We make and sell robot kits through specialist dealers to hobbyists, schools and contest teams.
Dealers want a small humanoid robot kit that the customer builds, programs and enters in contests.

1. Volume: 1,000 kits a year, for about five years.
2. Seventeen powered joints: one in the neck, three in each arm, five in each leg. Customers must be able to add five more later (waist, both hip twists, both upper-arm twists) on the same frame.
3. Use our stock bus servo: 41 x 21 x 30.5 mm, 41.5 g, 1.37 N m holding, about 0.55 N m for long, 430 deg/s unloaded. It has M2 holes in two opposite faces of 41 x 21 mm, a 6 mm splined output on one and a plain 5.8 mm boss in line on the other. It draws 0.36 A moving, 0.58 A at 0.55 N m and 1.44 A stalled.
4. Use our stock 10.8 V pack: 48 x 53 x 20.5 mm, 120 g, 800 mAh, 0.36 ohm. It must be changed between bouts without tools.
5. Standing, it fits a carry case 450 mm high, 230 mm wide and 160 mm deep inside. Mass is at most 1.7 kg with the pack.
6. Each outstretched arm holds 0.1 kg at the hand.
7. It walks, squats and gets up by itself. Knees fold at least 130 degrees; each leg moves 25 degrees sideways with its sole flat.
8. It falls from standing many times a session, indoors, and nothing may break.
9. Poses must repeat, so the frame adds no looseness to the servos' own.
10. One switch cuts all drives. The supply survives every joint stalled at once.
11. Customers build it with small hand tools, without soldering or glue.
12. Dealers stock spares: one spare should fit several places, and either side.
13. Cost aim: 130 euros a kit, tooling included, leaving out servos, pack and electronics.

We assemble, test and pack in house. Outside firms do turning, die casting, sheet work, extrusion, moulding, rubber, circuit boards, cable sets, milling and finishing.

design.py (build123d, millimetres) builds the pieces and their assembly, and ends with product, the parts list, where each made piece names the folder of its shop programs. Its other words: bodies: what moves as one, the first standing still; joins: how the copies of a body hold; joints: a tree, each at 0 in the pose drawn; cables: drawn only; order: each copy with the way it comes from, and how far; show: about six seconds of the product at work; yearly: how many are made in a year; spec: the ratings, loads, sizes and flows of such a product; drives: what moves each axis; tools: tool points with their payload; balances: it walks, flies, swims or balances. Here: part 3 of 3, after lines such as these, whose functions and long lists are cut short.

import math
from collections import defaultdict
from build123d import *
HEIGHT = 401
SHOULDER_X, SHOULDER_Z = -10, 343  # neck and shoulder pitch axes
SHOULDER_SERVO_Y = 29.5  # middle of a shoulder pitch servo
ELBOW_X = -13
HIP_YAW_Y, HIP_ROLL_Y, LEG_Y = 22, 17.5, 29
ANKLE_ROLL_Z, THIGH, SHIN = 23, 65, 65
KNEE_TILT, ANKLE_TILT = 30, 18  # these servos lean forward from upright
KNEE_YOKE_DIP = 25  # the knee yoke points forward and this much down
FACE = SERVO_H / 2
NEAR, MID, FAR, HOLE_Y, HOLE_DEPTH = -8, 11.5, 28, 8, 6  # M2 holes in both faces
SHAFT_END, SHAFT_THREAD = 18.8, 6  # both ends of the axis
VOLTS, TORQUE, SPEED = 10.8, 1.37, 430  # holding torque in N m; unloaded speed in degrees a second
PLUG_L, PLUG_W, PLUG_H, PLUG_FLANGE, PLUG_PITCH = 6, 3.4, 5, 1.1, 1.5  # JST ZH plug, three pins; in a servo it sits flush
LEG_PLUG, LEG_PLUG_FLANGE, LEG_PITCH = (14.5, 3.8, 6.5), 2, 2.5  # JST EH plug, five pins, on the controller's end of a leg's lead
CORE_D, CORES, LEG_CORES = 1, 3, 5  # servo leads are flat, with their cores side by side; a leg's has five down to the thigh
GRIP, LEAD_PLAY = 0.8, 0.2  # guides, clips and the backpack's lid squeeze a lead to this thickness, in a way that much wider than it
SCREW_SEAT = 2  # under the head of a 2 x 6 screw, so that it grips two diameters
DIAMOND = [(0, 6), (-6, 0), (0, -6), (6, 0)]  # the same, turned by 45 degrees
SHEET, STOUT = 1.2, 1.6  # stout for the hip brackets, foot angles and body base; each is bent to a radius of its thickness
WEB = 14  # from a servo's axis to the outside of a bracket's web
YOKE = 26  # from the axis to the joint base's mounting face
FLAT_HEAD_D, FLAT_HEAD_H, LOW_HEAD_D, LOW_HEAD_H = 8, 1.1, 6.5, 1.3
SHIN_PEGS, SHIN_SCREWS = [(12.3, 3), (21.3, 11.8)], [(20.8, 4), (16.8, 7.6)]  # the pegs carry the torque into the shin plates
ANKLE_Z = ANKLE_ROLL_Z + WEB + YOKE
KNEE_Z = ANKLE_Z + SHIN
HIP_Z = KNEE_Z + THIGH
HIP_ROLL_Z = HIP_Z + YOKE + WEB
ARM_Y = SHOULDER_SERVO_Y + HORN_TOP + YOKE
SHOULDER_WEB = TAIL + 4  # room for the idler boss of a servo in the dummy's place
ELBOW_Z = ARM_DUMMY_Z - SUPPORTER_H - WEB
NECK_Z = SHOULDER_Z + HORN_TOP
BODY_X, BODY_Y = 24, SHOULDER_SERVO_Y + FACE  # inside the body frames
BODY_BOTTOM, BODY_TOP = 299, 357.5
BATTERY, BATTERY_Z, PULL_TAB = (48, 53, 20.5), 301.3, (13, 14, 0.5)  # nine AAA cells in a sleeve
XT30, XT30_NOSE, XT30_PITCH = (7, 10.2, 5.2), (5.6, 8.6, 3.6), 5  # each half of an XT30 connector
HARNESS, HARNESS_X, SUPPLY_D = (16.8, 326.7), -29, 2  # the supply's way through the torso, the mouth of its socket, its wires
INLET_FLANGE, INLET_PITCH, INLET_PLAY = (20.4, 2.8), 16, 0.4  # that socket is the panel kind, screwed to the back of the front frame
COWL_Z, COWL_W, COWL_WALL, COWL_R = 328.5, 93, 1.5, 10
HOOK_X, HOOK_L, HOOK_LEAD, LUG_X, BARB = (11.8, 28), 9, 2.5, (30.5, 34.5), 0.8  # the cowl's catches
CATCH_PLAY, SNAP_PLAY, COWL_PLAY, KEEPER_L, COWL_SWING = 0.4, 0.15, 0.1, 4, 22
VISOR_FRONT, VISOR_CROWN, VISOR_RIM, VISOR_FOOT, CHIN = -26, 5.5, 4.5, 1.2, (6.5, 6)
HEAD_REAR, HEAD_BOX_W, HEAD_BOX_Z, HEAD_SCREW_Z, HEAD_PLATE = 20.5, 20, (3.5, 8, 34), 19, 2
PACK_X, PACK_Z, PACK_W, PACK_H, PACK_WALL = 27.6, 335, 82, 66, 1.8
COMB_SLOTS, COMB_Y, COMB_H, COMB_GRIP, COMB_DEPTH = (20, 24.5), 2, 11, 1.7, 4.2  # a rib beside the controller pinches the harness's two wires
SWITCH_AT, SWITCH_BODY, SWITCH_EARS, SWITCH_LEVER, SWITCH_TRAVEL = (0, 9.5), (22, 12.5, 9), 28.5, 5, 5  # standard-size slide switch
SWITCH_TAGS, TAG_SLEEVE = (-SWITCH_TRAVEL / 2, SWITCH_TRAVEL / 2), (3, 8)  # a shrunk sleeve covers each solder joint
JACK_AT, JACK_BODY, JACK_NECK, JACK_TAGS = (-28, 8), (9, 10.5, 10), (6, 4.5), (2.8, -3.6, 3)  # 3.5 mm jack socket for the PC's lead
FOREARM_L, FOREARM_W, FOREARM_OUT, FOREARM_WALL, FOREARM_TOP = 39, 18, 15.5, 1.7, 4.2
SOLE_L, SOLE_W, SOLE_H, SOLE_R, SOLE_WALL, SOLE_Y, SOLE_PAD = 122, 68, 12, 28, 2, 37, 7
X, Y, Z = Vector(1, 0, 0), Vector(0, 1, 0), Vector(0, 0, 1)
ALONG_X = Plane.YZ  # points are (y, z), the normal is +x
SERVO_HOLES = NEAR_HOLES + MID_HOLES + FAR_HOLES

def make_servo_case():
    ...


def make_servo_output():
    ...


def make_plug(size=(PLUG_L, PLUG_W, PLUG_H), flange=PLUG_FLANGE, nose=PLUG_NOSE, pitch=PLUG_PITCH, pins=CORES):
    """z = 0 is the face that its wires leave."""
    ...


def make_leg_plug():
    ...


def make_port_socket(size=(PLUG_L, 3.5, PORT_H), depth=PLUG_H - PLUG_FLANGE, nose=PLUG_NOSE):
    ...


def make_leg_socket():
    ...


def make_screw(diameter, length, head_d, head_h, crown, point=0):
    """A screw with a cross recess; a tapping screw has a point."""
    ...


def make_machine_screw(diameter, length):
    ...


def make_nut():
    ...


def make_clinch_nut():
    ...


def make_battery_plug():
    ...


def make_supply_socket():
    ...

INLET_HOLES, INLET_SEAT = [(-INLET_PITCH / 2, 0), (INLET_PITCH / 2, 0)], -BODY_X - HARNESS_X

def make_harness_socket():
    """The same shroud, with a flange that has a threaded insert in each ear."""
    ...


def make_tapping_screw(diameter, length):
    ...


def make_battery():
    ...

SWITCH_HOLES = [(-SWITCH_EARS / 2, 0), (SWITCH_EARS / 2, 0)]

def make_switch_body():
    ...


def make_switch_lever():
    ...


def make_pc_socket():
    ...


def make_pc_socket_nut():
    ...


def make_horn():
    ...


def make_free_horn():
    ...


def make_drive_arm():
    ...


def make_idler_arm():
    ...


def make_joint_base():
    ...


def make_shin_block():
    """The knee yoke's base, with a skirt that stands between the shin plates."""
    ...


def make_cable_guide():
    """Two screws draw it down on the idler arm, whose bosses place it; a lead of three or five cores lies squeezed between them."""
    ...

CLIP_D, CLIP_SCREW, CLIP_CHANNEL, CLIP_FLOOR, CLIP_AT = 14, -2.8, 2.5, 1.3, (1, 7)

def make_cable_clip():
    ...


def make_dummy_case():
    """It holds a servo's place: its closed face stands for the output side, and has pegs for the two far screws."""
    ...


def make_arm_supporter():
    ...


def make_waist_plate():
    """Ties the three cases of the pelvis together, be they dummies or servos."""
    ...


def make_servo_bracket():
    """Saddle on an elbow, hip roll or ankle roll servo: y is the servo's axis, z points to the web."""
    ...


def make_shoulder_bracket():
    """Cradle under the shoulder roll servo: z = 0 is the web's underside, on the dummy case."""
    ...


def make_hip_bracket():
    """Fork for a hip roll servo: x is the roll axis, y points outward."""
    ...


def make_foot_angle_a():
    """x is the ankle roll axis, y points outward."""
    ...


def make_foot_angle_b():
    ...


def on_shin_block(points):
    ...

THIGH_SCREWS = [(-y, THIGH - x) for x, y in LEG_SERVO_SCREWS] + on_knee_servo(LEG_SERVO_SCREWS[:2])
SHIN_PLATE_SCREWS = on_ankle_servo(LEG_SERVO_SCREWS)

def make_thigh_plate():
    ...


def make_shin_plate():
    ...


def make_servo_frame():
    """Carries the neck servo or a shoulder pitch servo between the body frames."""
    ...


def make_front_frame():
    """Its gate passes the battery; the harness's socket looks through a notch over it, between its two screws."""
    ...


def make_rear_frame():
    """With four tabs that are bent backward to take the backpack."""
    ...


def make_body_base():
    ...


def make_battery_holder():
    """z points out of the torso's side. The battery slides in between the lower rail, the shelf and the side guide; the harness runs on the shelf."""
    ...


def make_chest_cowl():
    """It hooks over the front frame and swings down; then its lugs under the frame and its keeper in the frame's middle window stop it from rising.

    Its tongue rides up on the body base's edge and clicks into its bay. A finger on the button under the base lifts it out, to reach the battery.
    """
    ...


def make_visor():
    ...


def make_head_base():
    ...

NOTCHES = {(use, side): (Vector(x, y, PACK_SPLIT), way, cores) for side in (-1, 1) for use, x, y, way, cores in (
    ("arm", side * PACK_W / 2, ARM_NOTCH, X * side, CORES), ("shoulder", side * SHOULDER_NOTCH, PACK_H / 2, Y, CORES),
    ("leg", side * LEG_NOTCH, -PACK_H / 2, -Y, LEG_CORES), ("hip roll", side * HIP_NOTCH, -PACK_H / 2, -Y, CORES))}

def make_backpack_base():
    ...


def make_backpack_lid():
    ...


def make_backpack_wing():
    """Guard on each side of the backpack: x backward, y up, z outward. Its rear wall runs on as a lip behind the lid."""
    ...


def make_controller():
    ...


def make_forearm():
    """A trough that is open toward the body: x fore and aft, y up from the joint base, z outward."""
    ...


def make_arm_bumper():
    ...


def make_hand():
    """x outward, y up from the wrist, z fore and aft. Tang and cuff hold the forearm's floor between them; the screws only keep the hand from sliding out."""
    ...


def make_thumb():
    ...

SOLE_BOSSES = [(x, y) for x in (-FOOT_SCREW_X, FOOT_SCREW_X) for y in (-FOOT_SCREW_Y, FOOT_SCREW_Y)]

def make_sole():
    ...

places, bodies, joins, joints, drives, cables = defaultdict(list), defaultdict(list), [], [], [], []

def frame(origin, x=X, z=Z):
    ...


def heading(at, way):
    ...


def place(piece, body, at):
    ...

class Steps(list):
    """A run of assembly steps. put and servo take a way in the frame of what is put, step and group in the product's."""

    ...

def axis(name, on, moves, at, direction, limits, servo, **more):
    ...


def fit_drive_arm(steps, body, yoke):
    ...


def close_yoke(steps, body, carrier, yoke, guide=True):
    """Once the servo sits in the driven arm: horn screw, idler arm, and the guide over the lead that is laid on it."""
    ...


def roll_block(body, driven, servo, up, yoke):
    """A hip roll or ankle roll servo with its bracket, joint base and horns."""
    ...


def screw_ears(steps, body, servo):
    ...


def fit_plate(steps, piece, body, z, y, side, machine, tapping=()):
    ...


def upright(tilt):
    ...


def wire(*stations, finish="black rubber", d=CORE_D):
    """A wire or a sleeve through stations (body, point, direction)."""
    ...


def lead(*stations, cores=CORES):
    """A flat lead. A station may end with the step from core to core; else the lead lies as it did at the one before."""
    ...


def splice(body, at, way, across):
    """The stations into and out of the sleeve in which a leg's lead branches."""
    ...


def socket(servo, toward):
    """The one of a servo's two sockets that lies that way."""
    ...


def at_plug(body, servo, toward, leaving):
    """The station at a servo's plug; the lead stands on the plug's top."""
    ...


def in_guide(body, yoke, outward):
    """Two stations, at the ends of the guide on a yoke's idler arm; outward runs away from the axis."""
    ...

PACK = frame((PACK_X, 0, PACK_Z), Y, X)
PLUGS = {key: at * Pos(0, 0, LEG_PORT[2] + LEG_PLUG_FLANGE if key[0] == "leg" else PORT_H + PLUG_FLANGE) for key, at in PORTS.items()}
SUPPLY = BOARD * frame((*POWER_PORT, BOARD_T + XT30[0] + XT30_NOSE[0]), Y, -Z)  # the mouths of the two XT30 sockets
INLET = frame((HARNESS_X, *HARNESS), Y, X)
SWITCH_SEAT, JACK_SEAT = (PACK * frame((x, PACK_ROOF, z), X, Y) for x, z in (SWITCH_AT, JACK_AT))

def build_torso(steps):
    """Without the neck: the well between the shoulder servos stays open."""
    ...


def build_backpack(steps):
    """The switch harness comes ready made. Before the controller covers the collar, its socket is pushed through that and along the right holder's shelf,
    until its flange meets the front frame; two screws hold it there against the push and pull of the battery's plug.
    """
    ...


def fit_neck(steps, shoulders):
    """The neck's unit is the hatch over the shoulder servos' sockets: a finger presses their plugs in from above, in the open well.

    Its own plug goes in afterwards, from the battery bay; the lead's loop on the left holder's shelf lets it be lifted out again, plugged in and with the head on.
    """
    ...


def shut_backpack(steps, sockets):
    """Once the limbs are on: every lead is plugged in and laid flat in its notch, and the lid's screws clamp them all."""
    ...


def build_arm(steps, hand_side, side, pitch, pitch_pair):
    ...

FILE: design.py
def build_leg(steps, name, side):
    hip, thigh, shin, ankle, foot = (f"{name} {link}" for link in ("hip", "thigh", "shin", "ankle", "foot"))
    out, y = Y * side, side * LEG_Y
    hip_roll, ankle_roll = (frame((0, side * HIP_ROLL_Y, z), out, -X) for z in (HIP_ROLL_Z, ANKLE_ROLL_Z))
    hip_pitch, knee, ankle_pitch = (frame((0, y, z), x, -out) for z, x in ((HIP_Z, -Z), (KNEE_Z, upright(KNEE_TILT)), (ANKLE_Z, upright(ANKLE_TILT))))
    dip = upright(90 + KNEE_YOKE_DIP)
    hip_yoke, knee_yoke, ankle_yoke = (frame((0, y, z), x, -out) for z, x in ((HIP_Z, Z), (KNEE_Z, dip), (ANKLE_Z, -Z)))

    upper = Steps()
    fit_plate(upper, "Thigh plate", thigh, KNEE_Z, y, side, ())
    hip_pair = upper.servo(thigh, hip, hip_pitch, hip_yoke, -Z)
    knee_pair = upper.servo(thigh, shin, knee, knee_yoke, -Z)
    upper.screws("Screw M2x6", thigh, frame((0, y, KNEE_Z), X, -Y), THIGH_SCREWS, side * (FACE + SHEET), side=side)
    fit_plate(upper, "Thigh plate", thigh, KNEE_Z, y, -side, THIGH_SCREWS)

    lower = Steps()
    lower.put("Shin block", shin, frame(Vector(0, y, KNEE_Z) + dip * YOKE, -Y, -dip))
    fit_plate(lower, "Shin plate", shin, ANKLE_Z, y, side, (), on_shin_block(SHIN_SCREWS))
    ankle_pair = lower.servo(shin, ankle, ankle_pitch, ankle_yoke, -Z)
    lower.screws("Screw M2x6", shin, frame((0, y, ANKLE_Z), X, -Y), SHIN_PLATE_SCREWS, side * (FACE + SHEET), side=side)
    fit_plate(lower, "Shin plate", shin, ANKLE_Z, y, -side, SHIN_PLATE_SCREWS, on_shin_block(SHIN_SCREWS))
    fit_drive_arm(lower, shin, knee_yoke)

    leg, ankle_roll_pair = roll_block(ankle, foot, ankle_roll, Z, ankle_yoke)
    sole, angles, under = Steps(), frame(ankle_roll.position, X * side), Pos(0, side * SOLE_Y, 0)
    sole.put("Sole", foot, under)
    sole.step([place("Foot angle a", foot, angles), place("Foot angle b", foot, angles)], Z, 20)
    sole.screws("Tapping screw 6", foot, under, SOLE_BOSSES, SOLE_PAD + STOUT)
    leg.group(foot, sole, -Z, 35)
    screw_ears(leg, foot, ankle_roll)
    fit_drive_arm(leg, ankle, ankle_yoke)
    leg.group(shin, lower, out, 50)
    close_yoke(leg, ankle, shin, ankle_yoke)
    leg.group(thigh, upper, out, 50)
    close_yoke(leg, shin, thigh, knee_yoke)
    block, hip_roll_pair = roll_block(hip, "torso", hip_roll, -Z, hip_yoke)
    fit_drive_arm(block, hip, hip_yoke)
    leg.group(hip, block, -out, 50)
    close_yoke(leg, hip, thigh, hip_yoke)
    for body, servo, pair, toward in ((thigh, hip_pitch, hip_pair, X), (thigh, knee, knee_pair, X), (shin, ankle_pitch, ankle_pair, -X)):
        leg.plugs(body, servo, pair[0], [socket(servo, toward)])
    steps.group(name + " leg", leg, -Z, 40)
    screw_ears(steps, "torso", hip_roll)
    steps.plugs(hip, hip_roll, hip_roll_pair[0], [socket(hip_roll, -Z)])  # the upper socket stays empty: the bracket's ear sweeps over it
    steps.plugs(ankle, ankle_roll, ankle_roll_pair[0], [socket(ankle_roll, Z)])

    other = "left" if side > 0 else "right"  # the arms and the other leg make way for a leg that swings sideways
    # Outward, the roll servos' long ends come up to the hip bracket and down to the sole.
    axis(hip + " roll", "torso", hip, hip_roll, X * side, [-10, 32], hip_roll_pair, after={name + " shoulder roll": 60, other + " shoulder roll": 60, other + " hip roll": 14})
    axis(hip + " pitch", hip, thigh, hip_pitch, Y, [-90, 90], hip_pair)
    axis(name + " knee", thigh, shin, knee, -Y, [0, 150], knee_pair, after={hip + " pitch": 75, ankle + " pitch": 60})  # as in a squat
    axis(ankle + " pitch", shin, ankle, ankle_pitch, Y, [-75, 75], ankle_pair)
    axis(ankle + " roll", ankle, foot, ankle_roll, X * side, [-30, 20], ankle_roll_pair, after={hip + " roll": 10})
    return hip_roll, hip_pitch, knee, ankle_pitch, ankle_roll, hip_yoke, knee_yoke, ankle_yoke


def close_up(steps, neck, neck_pair):
    head = Pos(SHOULDER_X, 0, NECK_Z)
    steps.put("Head base", "head", head, travel=20)
    steps.screws("Tapping screw 6", "head", head, DIAMOND[:3], SCREW_SEAT)
    steps.put("Visor", "head", head, -X, 30)
    steps.screws("Tapping screw 6", "head", head, [(0, HEAD_SCREW_Z)], VISOR_RIM + HEAD_PLATE, ALONG_X)
    axis("neck", "torso", "head", neck, Z, [-90, 90], neck_pair)
    steps.put("Battery", "torso", Pos(-0.5, 0, BATTERY_Z), -X, 60)
    joins.append([steps.put("Battery plug", "torso", INLET, -Z, 15), "Harness socket-1", "press"])
    cowl = place("Chest cowl", "torso", frame((-BODY_X - SHEET, 0, COWL_Z), -Y, -X))
    swing = {"at": [-BODY_X, 0, BODY_TOP], "axis": list(Y), "angle": COWL_SWING}
    steps.append({"put": [cowl], "turn": swing, "path": [list(Z * (BARB + 0.3)), list(upright(90 - COWL_SWING) * 30)]})
    joins.append([cowl, "Body base-1", "snap"])


SIDES = {"left": -1, "right": 1}
order = Steps()
torso_servos = build_torso(order)
board_sockets = build_backpack(order)
torso_servos["neck"] = fit_neck(order, torso_servos)
legs = {name: build_leg(order, name, side) for name, side in SIDES.items()}
arms = {name: build_arm(order, name, side, *torso_servos[name]) for name, side in SIDES.items()}
shut_backpack(order, board_sockets)
close_up(order, *torso_servos["neck"])


def in_pack(x, y, z, *way):
    return "torso", (PACK * Pos(x, y, z)).position, heading(PACK, Vector(way))


def at_port(use, side):
    """The station on top of a plug of the controller."""
    return "torso", PLUGS[use, side].position, X, heading(PLUGS[use, side], X * (LEG_PITCH if use == "leg" else PLUG_PITCH))


# The arches of the leads inside the lid, from their ports to their notches: point and direction
ARCHES = {
    ("shoulder", -1): [(-11, 14, 21, -0.1, 1, 0)], ("shoulder", 1): [(-1, 11, 21, 0.6, 0.7, 0.4), (13, 17, 23, 0.8, 0.8, -0.2)],
    ("arm", -1): [(-25, 12, 23, -1, 0.2, 0)], ("arm", 1): [(11, 9, 19, 1, 0.1, 0), (26, 11.5, 18, 1, 0.1, -0.1)],
    ("hip roll", -1): [(-24, -5, 19.5, 0.4, -1, 0)], ("hip roll", 1): [(16, -2.5, 20, 0.4, -0.6, 0.3), (17.5, -18, 19, 0.1, -1, -0.2)],
    ("leg", -1): [(-14, -5, 23, 0.1, -1, 0)], ("leg", 1): [(1.7, -5, 23, 0, -1, 0), (4, -19, 19, 0.4, -1, -0.4)]}


def from_port(use, side):
    """Stations from a port of the controller, in an arch inside the lid, and out through a notch of the backpack."""
    at, way, _ = NOTCHES[use, side]
    clamped = [(*in_pack(*(at + way * along - Z * GRIP / 2), *way), heading(PACK, way.cross(Z) * CORE_D)) for along in (-PACK_WALL - 1, 0)]
    return [at_port(use, side), *[in_pack(*station) for station in ARCHES[use, side]], *clamped]


def wire_side(name, side):
    """The leads of one shoulder, arm and leg."""
    def station(link, x, y, z, *way):
        return link if link == "torso" else f"{name} {link}", Vector(x, side * y, z), (way[0], side * way[1], way[2])

    out, flat = Y * side, X * CORE_D
    pitch, (roll, yoke, elbow) = torso_servos[name][0], arms[name]
    gap, plug = SHOULDER_SERVO_Y - FACE - 3 * CORE_D, at_plug("torso", pitch, Z, False)
    lead(*from_port("shoulder", side), station("torso", 31, 16.5, 378, -1, -0.1, -0.2), (*station("torso", plug[1].X, 12.6, 360, 0, -0.2, -1), flat),
         (*station("torso", plug[1].X, gap, plug[1].Z + 3 * CORE_D, 0, 0, -1), plug[3]), plug)
    upper = name + " upper arm"
    lead(*from_port("arm", side), station("torso", 41, 54, 356, 0, 0.4, 1),
         station("torso", 42, 57, 371, -0.1, 0.1, 1), station("torso", 31, 56, 381, -1, -0.2, -0.1), station("torso", 21, 51, 364, -0.3, -0.2, -1),  # slack for the shoulder's pitch
         station("shoulder", 15, 49.5, 349, -0.4, 0.3, -0.8), *in_guide(name + " shoulder", yoke, -1),
         station("upper arm", 23, 81, 337, 0.7, -0.1, -1), station("upper arm", 18, 73, 325, -1, -0.4, -0.3), at_plug(upper, roll, -out, False))
    clip = [(*station("upper arm", SHOULDER_X + CLIP_AT[0] - CLIP_SCREW + CLIP_CHANNEL, ARM_Y + WEB + GRIP / 2, SHOULDER_Z - SHOULDER_WEB + CLIP_AT[1] + z, 0, 0, -1), flat)
            for z in (CLIP_D / 2, -CLIP_D / 2)]
    lead(at_plug(upper, roll, out, True), station("upper arm", 15, 88, 329, 0, 0.8, 0.6), station("upper arm", 5, 94, 336, -1, 0, -0.1), *clip,
         station("upper arm", -6, 92, 285, 0, 0.15, -1), station("upper arm", 0, 102, 263, 0.5, 0.2, -1), at_plug(upper, elbow, -Z, False))
    hip_roll, hip_pitch, knee, ankle_pitch, ankle_roll, hip_yoke, knee_yoke, ankle_yoke = legs[name]
    hip, thigh, shin, ankle = (f"{name} {link}" for link in ("hip", "thigh", "shin", "ankle"))
    lead(*from_port("hip roll", side), station("torso", 47, 18, 258, 0, 0.2, -1), station("hip", 33, 31, 230, -1, 0.5, -0.4), at_plug(hip, hip_roll, -Z, False))
    into, onward = splice(thigh, Vector(4.5, side * 56, 172), -Z, X)
    lead(*from_port("leg", side), station("torso", 60, 20, 262, 0, 0.4, -1), station("hip", 40, 40, 231, -1, 0.8, -0.4),
         station("hip", 14, 53, 227, -1, 0.3, -0.2), *in_guide(hip, hip_yoke, -1), station("thigh", 2, 56.5, 185, 0.25, 0.2, -1), into, cores=LEG_CORES)
    lead(at_plug(thigh, hip_pitch, X, True), (*station("thigh", 4.5, 49, 180, 0, 0, 1), flat), station("thigh", 4.5, 52.5, 183.5, 0, 1, 0), into)
    lead(onward, station("thigh", -2, 53, 152, -0.5, -0.5, -1), at_plug(thigh, knee, X, False))
    into, further = splice(shin, Vector(-18, side * 54, 97), Vector(0.4, 0, -1), X)
    lead(onward, station("thigh", 6, 57, 146, 0.1, 0, -1), station("shin", 4, 54.5, 133, -0.5, -0.3, -1), *in_guide(shin, knee_yoke, 1),
         station("shin", -22.5, 53.5, 109, 0.2, 0.1, -1), into)
    lead(further, at_plug(shin, ankle_pitch, -X, False))
    lead(further, station("shin", -3, 55, 74, 0.4, -0.1, -1), *in_guide(ankle, ankle_yoke, 1),
         station("ankle", 10, 53, 32, 1, -0.2, -0.4), station("ankle", 25, 44, 28, 0, -1, 0), at_plug(ankle, ankle_roll, Z, False))

def wire_torso():
    """The battery's lead; the switch harness; the PC socket's pigtail; the neck servo's lead with its loop."""
    def pole_of(xt30, pole, z, way):
        return "torso", (xt30 * Pos(pole * XT30_PITCH / 2, 0, z)).position, heading(xt30, Z * way)

    def harness(pole):
        """From the socket along the shelf, through the collar and the comb."""
        x, y, z = COMB_SLOTS[pole > 0], HARNESS[1] - PACK_Z, COMB_H - COMB_DEPTH + SUPPLY_D / 2
        return (pole_of(INLET, pole, XT30[0] + XT30_NOSE[0], 1), ("torso", Vector(0, x, HARNESS[1]), X), in_pack(x, y, z - 3 * SUPPLY_D, 0, 0, 1),
                in_pack(x, y + 3 * SUPPLY_D, z, 0, 1, 0), in_pack(x, COMB_Y + 1, z, 0, 1, 0))

    red, black = {"finish": "red plastic", "d": SUPPLY_D}, {"d": SUPPLY_D}
    for pole, look in ((1, red), (-1, black)):
        wire(("torso", Vector(-BODY_X - 0.5, -21 - 1.1 * pole, BATTERY_Z + 15), -X), ("torso", Vector(-35, -20 - 1.1 * pole, 325), (-0.4, 0.3, 1)),
             ("torso", Vector(-42, -8, 332 + 1.1 * pole), Y), ("torso", Vector(-43, HARNESS[0] - 7.5 + 2.5 * pole, 328 + 1.6 * pole), (0, 1, -0.2)), pole_of(INLET, pole, -XT30[0], 1), **look)
    feed, tap = ((SWITCH_SEAT * Pos(x, -1, -SWITCH_BODY[2] - 2)).position for x in SWITCH_TAGS[::-1])
    for tag in (feed, tap):
        wire(("torso", tag - X * 3, X), ("torso", tag + X * (TAG_SLEEVE[1] - 3), X), d=TAG_SLEEVE[0])
    wire(*harness(1), in_pack(25, 16, 16, 0, 0.4, 1), in_pack(14, 21, 32, -1, 0.1, 0), ("torso", feed + X * 10, -X), ("torso", feed, -X), **red)
    wire(("torso", tap, X), ("torso", tap + X * 14, X), in_pack(4, 6, 39, 0.4, -1, 0.1), pole_of(SUPPLY, 1, -XT30[0], 1), **red)
    wire(*harness(-1), in_pack(21, 9.5, 14, 0.1, 0, 1), in_pack(21.5, 0, 31, 0, -0.8, 1), in_pack(18, -10, 37, -0.8, -0.8, 0), pole_of(SUPPLY, -1, -XT30[0], 1), **black)

    pitch, row, length = JACK_TAGS
    lead(at_port("PC", 0), in_pack(-25, -5, 26, 0.1, 1, 0.2), in_pack(-26, 7, 19, -0.2, 0.5, -1), ("torso", (JACK_SEAT * Pos(0, row, -JACK_BODY[2] - length)).position, Z, Y * pitch))
    start, end = at_plug("torso", torso_servos["left"][0], -Z, True), at_plug("torso", torso_servos["neck"][0], -Y, False)
    bend, under = start[1] + (Y - Z) * 3 * CORE_D, end[1] - (Y + Z) * 3 * CORE_D
    lead(start, ("torso", bend, -Z, start[3]), ("torso", Vector(bend.X, -16, 328), -Y), ("torso", Vector(bend.X, -26, 328), -Y), ("torso", Vector(2, -32.5, 326.5), -X),
         ("torso", Vector(-4, -25, under.Z), (0.3, 1, 0)), ("torso", under, Y, end[3]), end)


for name, side in SIDES.items():
    wire_side(name, side)
wire_torso()


def copies(name, piece):
    return [at * piece for at in places[name]]


if __name__ == "__main__":
    assembly = Compound(children=[
        *copies("Servo case", make_servo_case()),  # Servo case
        *copies("Servo output", make_servo_output()),  # Servo output
        *copies("Plug", make_plug()),  # Plug
        *copies("Horn", make_horn()),  # Horn
        *copies("Free horn", make_free_horn()),  # Free horn
        *copies("Drive arm", make_drive_arm()),  # Drive arm
        *copies("Idler arm", make_idler_arm()),  # Idler arm
        *copies("Joint base", make_joint_base()),  # Joint base
        *copies("Shin block", make_shin_block()),  # Shin block
        *copies("Cable guide", make_cable_guide()),  # Cable guide
        *copies("Cable clip", make_cable_clip()),  # Cable clip
        *copies("Dummy case", make_dummy_case()),  # Dummy case
        *copies("Arm supporter", make_arm_supporter()),  # Arm supporter
        *copies("Waist plate", make_waist_plate()),  # Waist plate
        *copies("Servo bracket", make_servo_bracket()),  # Servo bracket
        *copies("Shoulder bracket", make_shoulder_bracket()),  # Shoulder bracket
        *copies("Hip bracket", make_hip_bracket()),  # Hip bracket
        *copies("Foot angle a", make_foot_angle_a()),  # Foot angle a
        *copies("Foot angle b", make_foot_angle_b()),  # Foot angle b
        *copies("Thigh plate", make_thigh_plate()),  # Thigh plate
        *copies("Shin plate", make_shin_plate()),  # Shin plate
        *copies("Servo frame", make_servo_frame()),  # Servo frame
        *copies("Front frame", make_front_frame()),  # Front frame
        *copies("Rear frame", make_rear_frame()),  # Rear frame
        *copies("Body base", make_body_base()),  # Body base
        *copies("Battery holder", make_battery_holder()),  # Battery holder
        *copies("Battery", make_battery()),  # Battery
        *copies("Chest cowl", make_chest_cowl()),  # Chest cowl
        *copies("Visor", make_visor()),  # Visor
        *copies("Head base", make_head_base()),  # Head base
        *copies("Backpack base", make_backpack_base()),  # Backpack base
        *copies("Backpack lid", make_backpack_lid()),  # Backpack lid
        *copies("Backpack wing", make_backpack_wing()),  # Backpack wing
        *copies("Controller", make_controller()),  # Controller
        *copies("Switch body", make_switch_body()),  # Switch body
        *copies("Switch lever", make_switch_lever()),  # Switch lever
        *copies("Forearm", make_forearm()),  # Forearm
        *copies("Arm bumper", make_arm_bumper()),  # Arm bumper
        *copies("Hand", make_hand()),  # Hand
        *copies("Thumb", make_thumb()),  # Thumb
        *copies("Sole", make_sole()),  # Sole
        *copies("Battery plug", make_battery_plug()),  # Battery plug
        *copies("Harness socket", make_harness_socket()),  # Harness socket
        *copies("Supply plug", make_battery_plug()),  # Supply plug
        *copies("Supply socket", make_supply_socket()),  # Supply socket
        *copies("Leg plug", make_leg_plug()),  # Leg plug
        *copies("Leg socket", make_leg_socket()),  # Leg socket
        *copies("Port socket", make_port_socket()),  # Port socket
        *copies("PC socket", make_pc_socket()),  # PC socket
        *copies("PC socket nut", make_pc_socket_nut()),  # PC socket nut
        *copies("Nut", make_nut()),  # Nut
        *copies("Clinch nut", make_clinch_nut()),  # Clinch nut
        *copies("Screw M2x4", make_machine_screw(2, 4)),  # Screw M2x4
        *copies("Screw M2x5", make_machine_screw(2, 5)),  # Screw M2x5
        *copies("Screw M2x6", make_machine_screw(2, 6)),  # Screw M2x6
        *copies("Screw M2.5x4", make_machine_screw(2.5, 4)),  # Screw M2.5x4
        *copies("Tapping screw 6", make_tapping_screw(2, 6)),  # Tapping screw 6
        *copies("Tapping screw 12", make_tapping_screw(2, 12)),  # Tapping screw 12
        *copies("Arm screw", make_tapping_screw(2.6, 8)),  # Arm screw
        *copies("Horn screw", make_screw(3, 6, LOW_HEAD_D, LOW_HEAD_H, 0.7)),  # Horn screw
        *copies("Idler screw", make_screw(2.6, 5, FLAT_HEAD_D, FLAT_HEAD_H, 0.4)),  # Idler screw
    ])


def thread(male, d, pitch, x, y, start, end):
    return {"male": male, "d": d, "pitch": pitch, "from": [x, y, start], "to": [x, y, end]}


def made(material, finish, *names):
    return {name: {"folder": name.lower().replace(" ", "_"), "material": material, "finish": finish} for name in names}


SERVO = "serial bus robot servo KRS-2552, 9 to 12 V, 1.37 N m, 270 deg, metal gears"
SWITCH = "panel slide switch SPST, 16 A 14 V DC"
BLACK, PALE = "#242426 plastic", "#c4c5bc plastic"

product = {
    "name": "Hobby humanoid robot, 17 axes",
    "yearly": 1000,
    "pieces": {
        **made("PA6-GF30", BLACK, "Horn", "Free horn", "Drive arm", "Idler arm", "Joint base", "Shin block", "Cable guide", "Dummy case", "Arm supporter", "Forearm", "Arm bumper"),
        **made("ABS", BLACK, "Backpack base", "Backpack lid", "Backpack wing", "Sole"),
        **made("ABS", PALE, "Visor", "Head base", "Hand", "Thumb", "Cable clip", "Battery holder"),
        **made("PC", PALE, "Chest cowl"),
        **made("aluminium 5052-H32", "anodised aluminium", "Waist plate", "Servo bracket", "Shoulder bracket", "Hip bracket", "Foot angle a", "Foot angle b",
               "Thigh plate", "Shin plate", "Servo frame", "Front frame", "Rear frame", "Body base"),
        **made("FR4", "green", "Controller"),
        "Servo case": {"bought": SERVO, "material": "PA6-GF30", "finish": "#2c2c2f plastic", "grams": 39.5, "threads": [
            *[thread(False, 2, 0.4, x, y, side * FACE, side * (FACE - HOLE_DEPTH)) for x, y in SERVO_HOLES for side in (1, -1)],
            thread(False, 2.6, 0.45, 0, 0, -SHAFT_END, SHAFT_THREAD - SHAFT_END)]},
        "Servo output": {"bought": SERVO, "material": "steel", "finish": "steel", "grams": 2, "threads": [thread(False, 3, 0.5, 0, 0, SHAFT_END, SHAFT_END - SHAFT_THREAD)]},
        "Plug": {"bought": "keyed three-pin plug of a servo lead, JST ZH, 1.5 mm pitch", "material": "PA6", "finish": "white plastic", "grams": 0.2},
        "Port socket": {"bought": "keyed three-pin board socket JST B3B-ZR, tinned pins", "material": "PA6", "finish": "white plastic", "grams": 0.1},
        "Leg plug": {"bought": "keyed five-pin plug of a leg's lead, JST EHR-5, 2.5 mm pitch, 3 A a contact", "material": "PA6", "finish": "white plastic", "grams": 0.5},
        "Leg socket": {"bought": "keyed five-pin board socket JST B5B-EH-A, 3 A a contact, tinned pins", "material": "PA6", "finish": "white plastic", "grams": 0.3},
        "PC socket": {"bought": "3.5 mm three-pole panel jack socket, M6 x 0.5 neck", "material": "PA6", "finish": BLACK, "grams": 1.5, "threads": [thread(True, JACK_NECK[0], 0.5, 0, 0, 0, JACK_NECK[1])]},
        "PC socket nut": {"bought": "thin panel nut M6 x 0.5", "material": "brass", "finish": "nickel", "grams": 0.4, "threads": [thread(False, JACK_NECK[0], 0.5, 0, 0, 0, 1.8)]},
        "Battery": {"bought": "NiMH battery pack 10.8 V 800 mAh, nine AAA cells, with a resettable fuse of 9 A", "material": "steel", "finish": "#30343c plastic", "grams": 120},
        "Switch body": {"bought": SWITCH, "material": "zinc steel", "finish": "zinc steel", "grams": 3, "threads": [thread(False, 2, 0.4, x, y, 0, -1.2) for x, y in SWITCH_HOLES]},
        "Switch lever": {"bought": SWITCH, "material": "acetal (POM)", "finish": BLACK, "grams": 0.3},
        **{name: {"bought": f"polarised connector {kind}, 15 A", "material": "PA6", "finish": "yellow plastic", "grams": 0.8} for name, kind in (
            ("Battery plug", "XT30U-F"), ("Supply plug", "XT30U-F"), ("Supply socket", "XT30UPB-M"))},
        "Harness socket": {"bought": "polarised panel connector XT30, male, flanged, two M2 inserts, 15 A", "material": "PA6", "finish": "yellow plastic", "grams": 1.4,
                           "threads": [thread(False, 2, 0.4, x, y, INLET_SEAT, INLET_SEAT + INLET_FLANGE[1]) for x, y in INLET_HOLES]},
        "Nut": {"bought": "ISO4032 M2"},
        "Clinch nut": {"bought": "CLINCH M2.5"},
        # Screws in nuts and output shafts carry a locking patch that isn't drawn
        **{"Screw " + size: {"bought": "ISO7045 " + size} for size in ("M2x4", "M2x5", "M2x6", "M2.5x4")},
        "Tapping screw 6": {"bought": "TAPPING 2x6", "finish": "blackened steel"},
        "Tapping screw 12": {"bought": "TAPPING 2x12"},
        "Arm screw": {"bought": "TAPPING 2.6x8"},
        "Horn screw": {"bought": "low-head horn screw M3 x 6", "material": "steel", "finish": "zinc steel", "grams": 0.6, "threads": [thread(True, 3, 0.5, 0, 0, 0, -6)]},
        "Idler screw": {"bought": "flat-head idler screw M2.6 x 5", "material": "steel", "finish": "zinc steel", "grams": 0.6, "threads": [thread(True, 2.6, 0.45, 0, 0, 0, -5)]},
    },
    "bodies": dict(bodies),
    "joins": joins,
    "joints": joints,
    "drives": drives,
    "tools": [{"on": f"Hand-{k + 1}", "at": [ELBOW_X, side * ARM_Y, ELBOW_Z - YOKE - FOREARM_L - 25], "payload_kg": 0.1} for k, side in enumerate(SIDES.values())],
    "balances": True,
    # Servo rail: 10.8 V from the battery, through its 9 A fuse, an XT30, the 16 A slide switch that cuts all drives, and an XT30 on the controller; wires AWG 18.
    # It gives 2 to 6 A in motion, and 13.5 A with all servos stalled, as the pack's own 0.36 ohm limits it.
    # Logic rail: 5 V, 50 mA, from the controller's regulator; a supervisor holds the processor in reset until it stands.
    # Each servo holds its own H-bridge and potentiometer, and takes supply, ground and one serial line by a flat lead, AWG 26.
    # It draws about 0.36 A in motion, 0.58 A at its rated torque and 1.44 A stalled.
    # Six ZH ports (1 A a contact), each behind a 1 A resettable fuse, feed each shoulder pitch (the left one goes on to the neck), each arm (roll, elbow) and each hip roll.
    # Two EH ports (3 A a contact) feed the legs. Each has two supplies, with a return and a 1.5 A resettable fuse each: hip pitch and knee; ankle pitch and ankle roll.
    # Such a pair draws 0.73 A in motion, 1.16 A at rated torque and 2.63 A stalled. The lead branches to each servo, so that no ZH plug in a leg carries another servo's current.
    # A ninth port takes the pigtail of the PC socket, on top of the backpack.
    "cables": cables,
    "order": order,
    "show": [
        {"move": {"neck": 50, "left shoulder pitch": 90, "left elbow": 20, "right shoulder pitch": -30, "right elbow": 100}, "seconds": 1},
        {"move": {"neck": -50, "left shoulder pitch": -30, "left elbow": 100, "right shoulder pitch": 90, "right elbow": 20}, "seconds": 1},
        {"move": {"neck": 0, **{f"{name} {joint}": angle for name in SIDES for joint, angle in (
            ("shoulder pitch", 0), ("shoulder roll", 95), ("elbow", 30), ("hip roll", 10), ("hip pitch", 45), ("knee", 90), ("ankle pitch", 45), ("ankle roll", -10))}}, "seconds": 1.4},
        {"move": {"left hip roll": -8, "left hip pitch": 10, "left knee": 20, "left ankle pitch": 10, "left ankle roll": 8,
                  "right hip roll": 15, "right hip pitch": 70, "right knee": 20, "right ankle pitch": -10, "left shoulder roll": 140, "right shoulder roll": 50}, "seconds": 1.3},
        {"move": {joint["name"]: 0 for joint in joints if joint["type"] == "hinge"}, "seconds": 1.3},
    ],
    "spec": {"size": [140, 194.4, HEIGHT], "grams": 1500, "volts": VOLTS},
}
